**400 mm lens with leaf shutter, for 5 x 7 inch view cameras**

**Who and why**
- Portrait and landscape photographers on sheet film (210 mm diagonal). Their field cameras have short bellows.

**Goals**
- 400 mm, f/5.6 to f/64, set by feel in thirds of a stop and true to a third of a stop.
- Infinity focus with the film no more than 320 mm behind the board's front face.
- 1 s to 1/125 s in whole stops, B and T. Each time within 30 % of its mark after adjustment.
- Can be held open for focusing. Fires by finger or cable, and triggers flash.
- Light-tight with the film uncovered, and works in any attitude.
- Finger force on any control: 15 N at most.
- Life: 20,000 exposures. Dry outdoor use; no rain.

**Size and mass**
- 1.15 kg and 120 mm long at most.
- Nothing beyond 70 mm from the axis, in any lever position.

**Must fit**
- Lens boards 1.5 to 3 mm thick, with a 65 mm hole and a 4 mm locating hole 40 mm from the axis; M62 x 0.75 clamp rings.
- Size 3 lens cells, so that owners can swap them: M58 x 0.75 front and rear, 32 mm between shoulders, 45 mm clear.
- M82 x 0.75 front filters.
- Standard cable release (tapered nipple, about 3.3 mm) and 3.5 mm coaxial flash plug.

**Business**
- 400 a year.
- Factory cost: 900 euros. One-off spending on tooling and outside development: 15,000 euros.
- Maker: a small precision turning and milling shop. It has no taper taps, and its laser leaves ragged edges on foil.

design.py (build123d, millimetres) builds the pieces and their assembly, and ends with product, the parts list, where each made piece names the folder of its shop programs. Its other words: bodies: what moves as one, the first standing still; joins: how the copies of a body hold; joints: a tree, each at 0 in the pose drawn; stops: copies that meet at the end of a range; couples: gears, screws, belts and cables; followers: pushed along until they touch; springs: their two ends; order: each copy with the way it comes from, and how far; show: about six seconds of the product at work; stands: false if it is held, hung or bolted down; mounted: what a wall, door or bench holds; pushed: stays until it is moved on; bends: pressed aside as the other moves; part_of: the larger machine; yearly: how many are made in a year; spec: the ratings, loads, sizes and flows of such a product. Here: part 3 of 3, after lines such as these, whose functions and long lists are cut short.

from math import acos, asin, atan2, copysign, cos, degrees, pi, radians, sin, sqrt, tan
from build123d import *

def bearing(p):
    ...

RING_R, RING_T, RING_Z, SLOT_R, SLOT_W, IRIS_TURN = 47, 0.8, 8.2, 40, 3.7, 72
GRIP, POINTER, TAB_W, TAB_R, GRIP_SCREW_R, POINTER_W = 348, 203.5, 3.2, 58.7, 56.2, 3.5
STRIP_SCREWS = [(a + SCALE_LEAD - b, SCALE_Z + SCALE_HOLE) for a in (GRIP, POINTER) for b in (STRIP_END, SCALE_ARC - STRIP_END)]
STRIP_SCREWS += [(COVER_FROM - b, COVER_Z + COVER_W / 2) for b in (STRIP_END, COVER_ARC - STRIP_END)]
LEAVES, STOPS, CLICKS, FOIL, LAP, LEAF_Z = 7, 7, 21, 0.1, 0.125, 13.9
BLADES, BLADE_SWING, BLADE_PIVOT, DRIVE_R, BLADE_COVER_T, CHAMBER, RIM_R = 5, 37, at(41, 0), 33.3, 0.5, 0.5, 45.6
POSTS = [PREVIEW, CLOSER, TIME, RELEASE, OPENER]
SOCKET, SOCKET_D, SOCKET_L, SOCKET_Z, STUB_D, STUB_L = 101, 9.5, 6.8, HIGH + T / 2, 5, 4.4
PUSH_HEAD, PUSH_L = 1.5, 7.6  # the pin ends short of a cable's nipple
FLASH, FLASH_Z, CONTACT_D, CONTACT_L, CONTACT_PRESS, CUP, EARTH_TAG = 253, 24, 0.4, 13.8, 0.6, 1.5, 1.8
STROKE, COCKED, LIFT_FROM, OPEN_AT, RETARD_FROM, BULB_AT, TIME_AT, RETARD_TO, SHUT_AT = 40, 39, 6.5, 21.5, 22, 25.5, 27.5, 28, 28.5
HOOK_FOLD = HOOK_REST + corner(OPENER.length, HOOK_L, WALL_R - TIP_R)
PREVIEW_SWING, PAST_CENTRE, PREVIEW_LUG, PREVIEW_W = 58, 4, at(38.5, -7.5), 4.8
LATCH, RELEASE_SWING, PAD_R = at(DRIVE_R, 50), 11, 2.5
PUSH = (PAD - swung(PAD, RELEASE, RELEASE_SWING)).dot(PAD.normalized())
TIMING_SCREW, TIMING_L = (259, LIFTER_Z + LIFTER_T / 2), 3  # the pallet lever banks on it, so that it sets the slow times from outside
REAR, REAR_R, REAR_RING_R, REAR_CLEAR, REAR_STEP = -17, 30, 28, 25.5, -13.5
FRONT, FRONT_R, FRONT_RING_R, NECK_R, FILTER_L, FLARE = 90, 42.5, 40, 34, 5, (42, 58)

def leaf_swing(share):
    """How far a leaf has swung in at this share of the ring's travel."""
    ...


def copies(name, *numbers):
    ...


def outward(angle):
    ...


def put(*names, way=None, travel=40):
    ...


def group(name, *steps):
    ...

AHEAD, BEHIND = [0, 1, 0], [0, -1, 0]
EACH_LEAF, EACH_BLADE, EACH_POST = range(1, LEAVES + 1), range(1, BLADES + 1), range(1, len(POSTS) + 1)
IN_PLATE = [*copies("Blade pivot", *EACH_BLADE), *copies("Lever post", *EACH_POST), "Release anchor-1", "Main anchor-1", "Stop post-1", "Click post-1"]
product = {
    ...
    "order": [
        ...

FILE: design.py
        group("plate", put("Mechanism plate-1"), put(*IN_PLATE), put("Buffer-1"), put("Buffer pin-1"),
              put("@blade ring"), put("Blade ring retainer-1"), put("@opener"), put("Closing spring-1"), put("@main ring"), put("Sleeve-1"),
              *[put(f"Shutter blade-{n}", way=BEHIND) for n in EACH_BLADE[::-1]], put("Blade cover-1", way=BEHIND), put(*copies("Cover screw", 1, 2, 3), way=BEHIND)),
        put("@plate"), put(*copies("Case screw", *range(1, 6)), way=BEHIND),
        *[put(f"{name}-{n}", way=outward(a)) for name, n, a in (("Aperture scale", 1, GRIP - 29), ("Aperture scale", 2, POINTER - 29))],
        *[put(f"Strip screw-{n}", way=outward(a)) for n, (a, z) in enumerate(STRIP_SCREWS[:4], 1)],

        put("Click spring-1", *copies("Ring spacer", 1, 2), way=BEHIND), put("Click ball-1", way=BEHIND),
        group("aperture ring", put("Aperture ring-1"), put("Grip-1"), put("Grip screw-1", way=BEHIND)), put("@aperture ring", way=BEHIND),
        put(*copies("Ring screw", 1, 2), "Locating screw-1", way=BEHIND),
        put("Cable socket-1", way=outward(SOCKET)), {"put": ["Push pin-1"], "path": [[(PUSH_L + 1) * v for v in outward(SOCKET + 180)], [0, 40, 0]]},
        put("Flash socket-1", way=outward(FLASH)), put(*copies("Flash contact", 1, 2), way=outward(FLASH + 180), travel=2),
        group("preview", put("Preview lever-1"), put("Black knob-1", way=BEHIND), put("Rivet-1")), put("@preview"), put(*copies("Lever washer", 1, 2)),
        group("hook", put("Lever hub-1"), put("Drive hook-1"), put("Lever stud-1")), put("@hook"),
        *[step for lever, pin in (("Time catch", "Cam stud-1"), ("Bulb catch", "Cam stud-2")) for step in (group(lever, put(f"{lever}-1"), put(pin)), put(f"@{lever}"))],
        group("release", put("Lever hub-2"), put("Release lever-1"), put("Black knob-2", way=BEHIND), put("Rivet-2", "Release stud-1")), put("@release"), put("Lever hub-3"),
        put(*copies("Lever spring", 1, 2), "Opener spring-1", "Friction spring-1"), put("Hook spring-1"), put(*copies("Lever washer", 3, 4)),
        *[{"put": [f"Clip-{n}"], "path": [[4 * v for v in outward(bearing(p) + 180)], [0, 40, 0]]} for n, p in zip(EACH_POST, POSTS)],
        group("sector", put("Sector arbor-1"), put("Sector-1"), put("Sector pin-1", way=BEHIND)),
        group("first wheel", put("First pinion-1"), put("Wheel-1")), group("second wheel", put("Pinion-1"), put("Wheel-2")),
        group("star", put("Star pinion-1"), put("Star wheel-1", way=BEHIND)),
        group("pallet", put("Pallet lever-1"), put("Pallet arbor-1"), put("Pallet-1"), put("Pallet stud-1")),
        group("retard", put("Retard base-1"), put(*copies("Pillar", 1, 2)), put("@sector"), put("@first wheel"), put("@pallet"), put("@star"), put("@second wheel"),
              put("Sector spring-1", "Pallet spring-1"), put("Retard plate-1"), put(*copies("Retard screw", 1, 2))),
        put("@retard"), put(*copies("Retard screw", 3, 4)), put("Timing screw-1", way=outward(TIMING_SCREW[0])),
        put("Return spring-1", "Click spring-2"), put("Mainspring-1", "Click ball-2"),
        put("Slot cover-1"), *[put(f"Strip screw-{n}", way=outward(a)) for n, (a, z) in enumerate(STRIP_SCREWS[4:], 5)],
        put("Speed ring-1"), put("Front plate-1"), put("Lock ring-1"), put("Board ring-1", way=BEHIND),
        group("rear cell", *[put(f"{name}-1", way=BEHIND) for name in ("Rear barrel", "Fourth element", "Rear spacer", "Fifth element", "Rear retainer")]), put("@rear cell", way=BEHIND),
        group("front cell", *[put(f"{name}-1", travel=70) for name in ("Front barrel", "Third element", "Cone spacer", "Second element", "Front spacer", "First element", "Front retainer")]),
        put("@front cell")],
    "show": [
        {"move": {"aperture": -IRIS_TURN}, "seconds": 1}, {"move": {"aperture": -IRIS_TURN / STOPS}, "seconds": 0.7}, {"move": {"preview": -PREVIEW_SWING}, "seconds": 0.6},
        {"move": {"cock": 1, "hook": -HOOK_FOLD}, "seconds": 0.2}, {"move": {"cock": STROKE}, "seconds": 0.7}, {"move": {"hook": 0}, "seconds": 0.1},
        {"move": {"cock": COCKED}, "seconds": 0.1}, {"move": {"cable": PUSH}, "seconds": 0.3},
        {"move": {"cock": STROKE - OPEN_AT}, "seconds": 0.3, "steady": True}, {"move": {"cock": STROKE - RETARD_TO}, "seconds": 1, "steady": True},
        {"move": {"cock": 0}, "seconds": 0.3, "steady": True}, {"move": {"cable": 0}, "seconds": 0.3}, {"move": {"preview": 0, "aperture": 0}, "seconds": 0.6}],
    "spec": {"size": [None, FRONT - REAR, None], "grams": 916,
             "mates": [["Case-1", "M62x0.75"], ["Front barrel-1", "M82x0.75"], ["Rear barrel-1", "M58x0.75"]],
             "work": [{"drive": drive, "by": "finger", "out": out, "travel": travel} for drive, out, travel in (
                 ("aperture", "leaf 1", round(leaf_swing(1))), ("preview", "blade 1", BLADE_SWING), ("cable", "release", RELEASE_SWING))]},
}
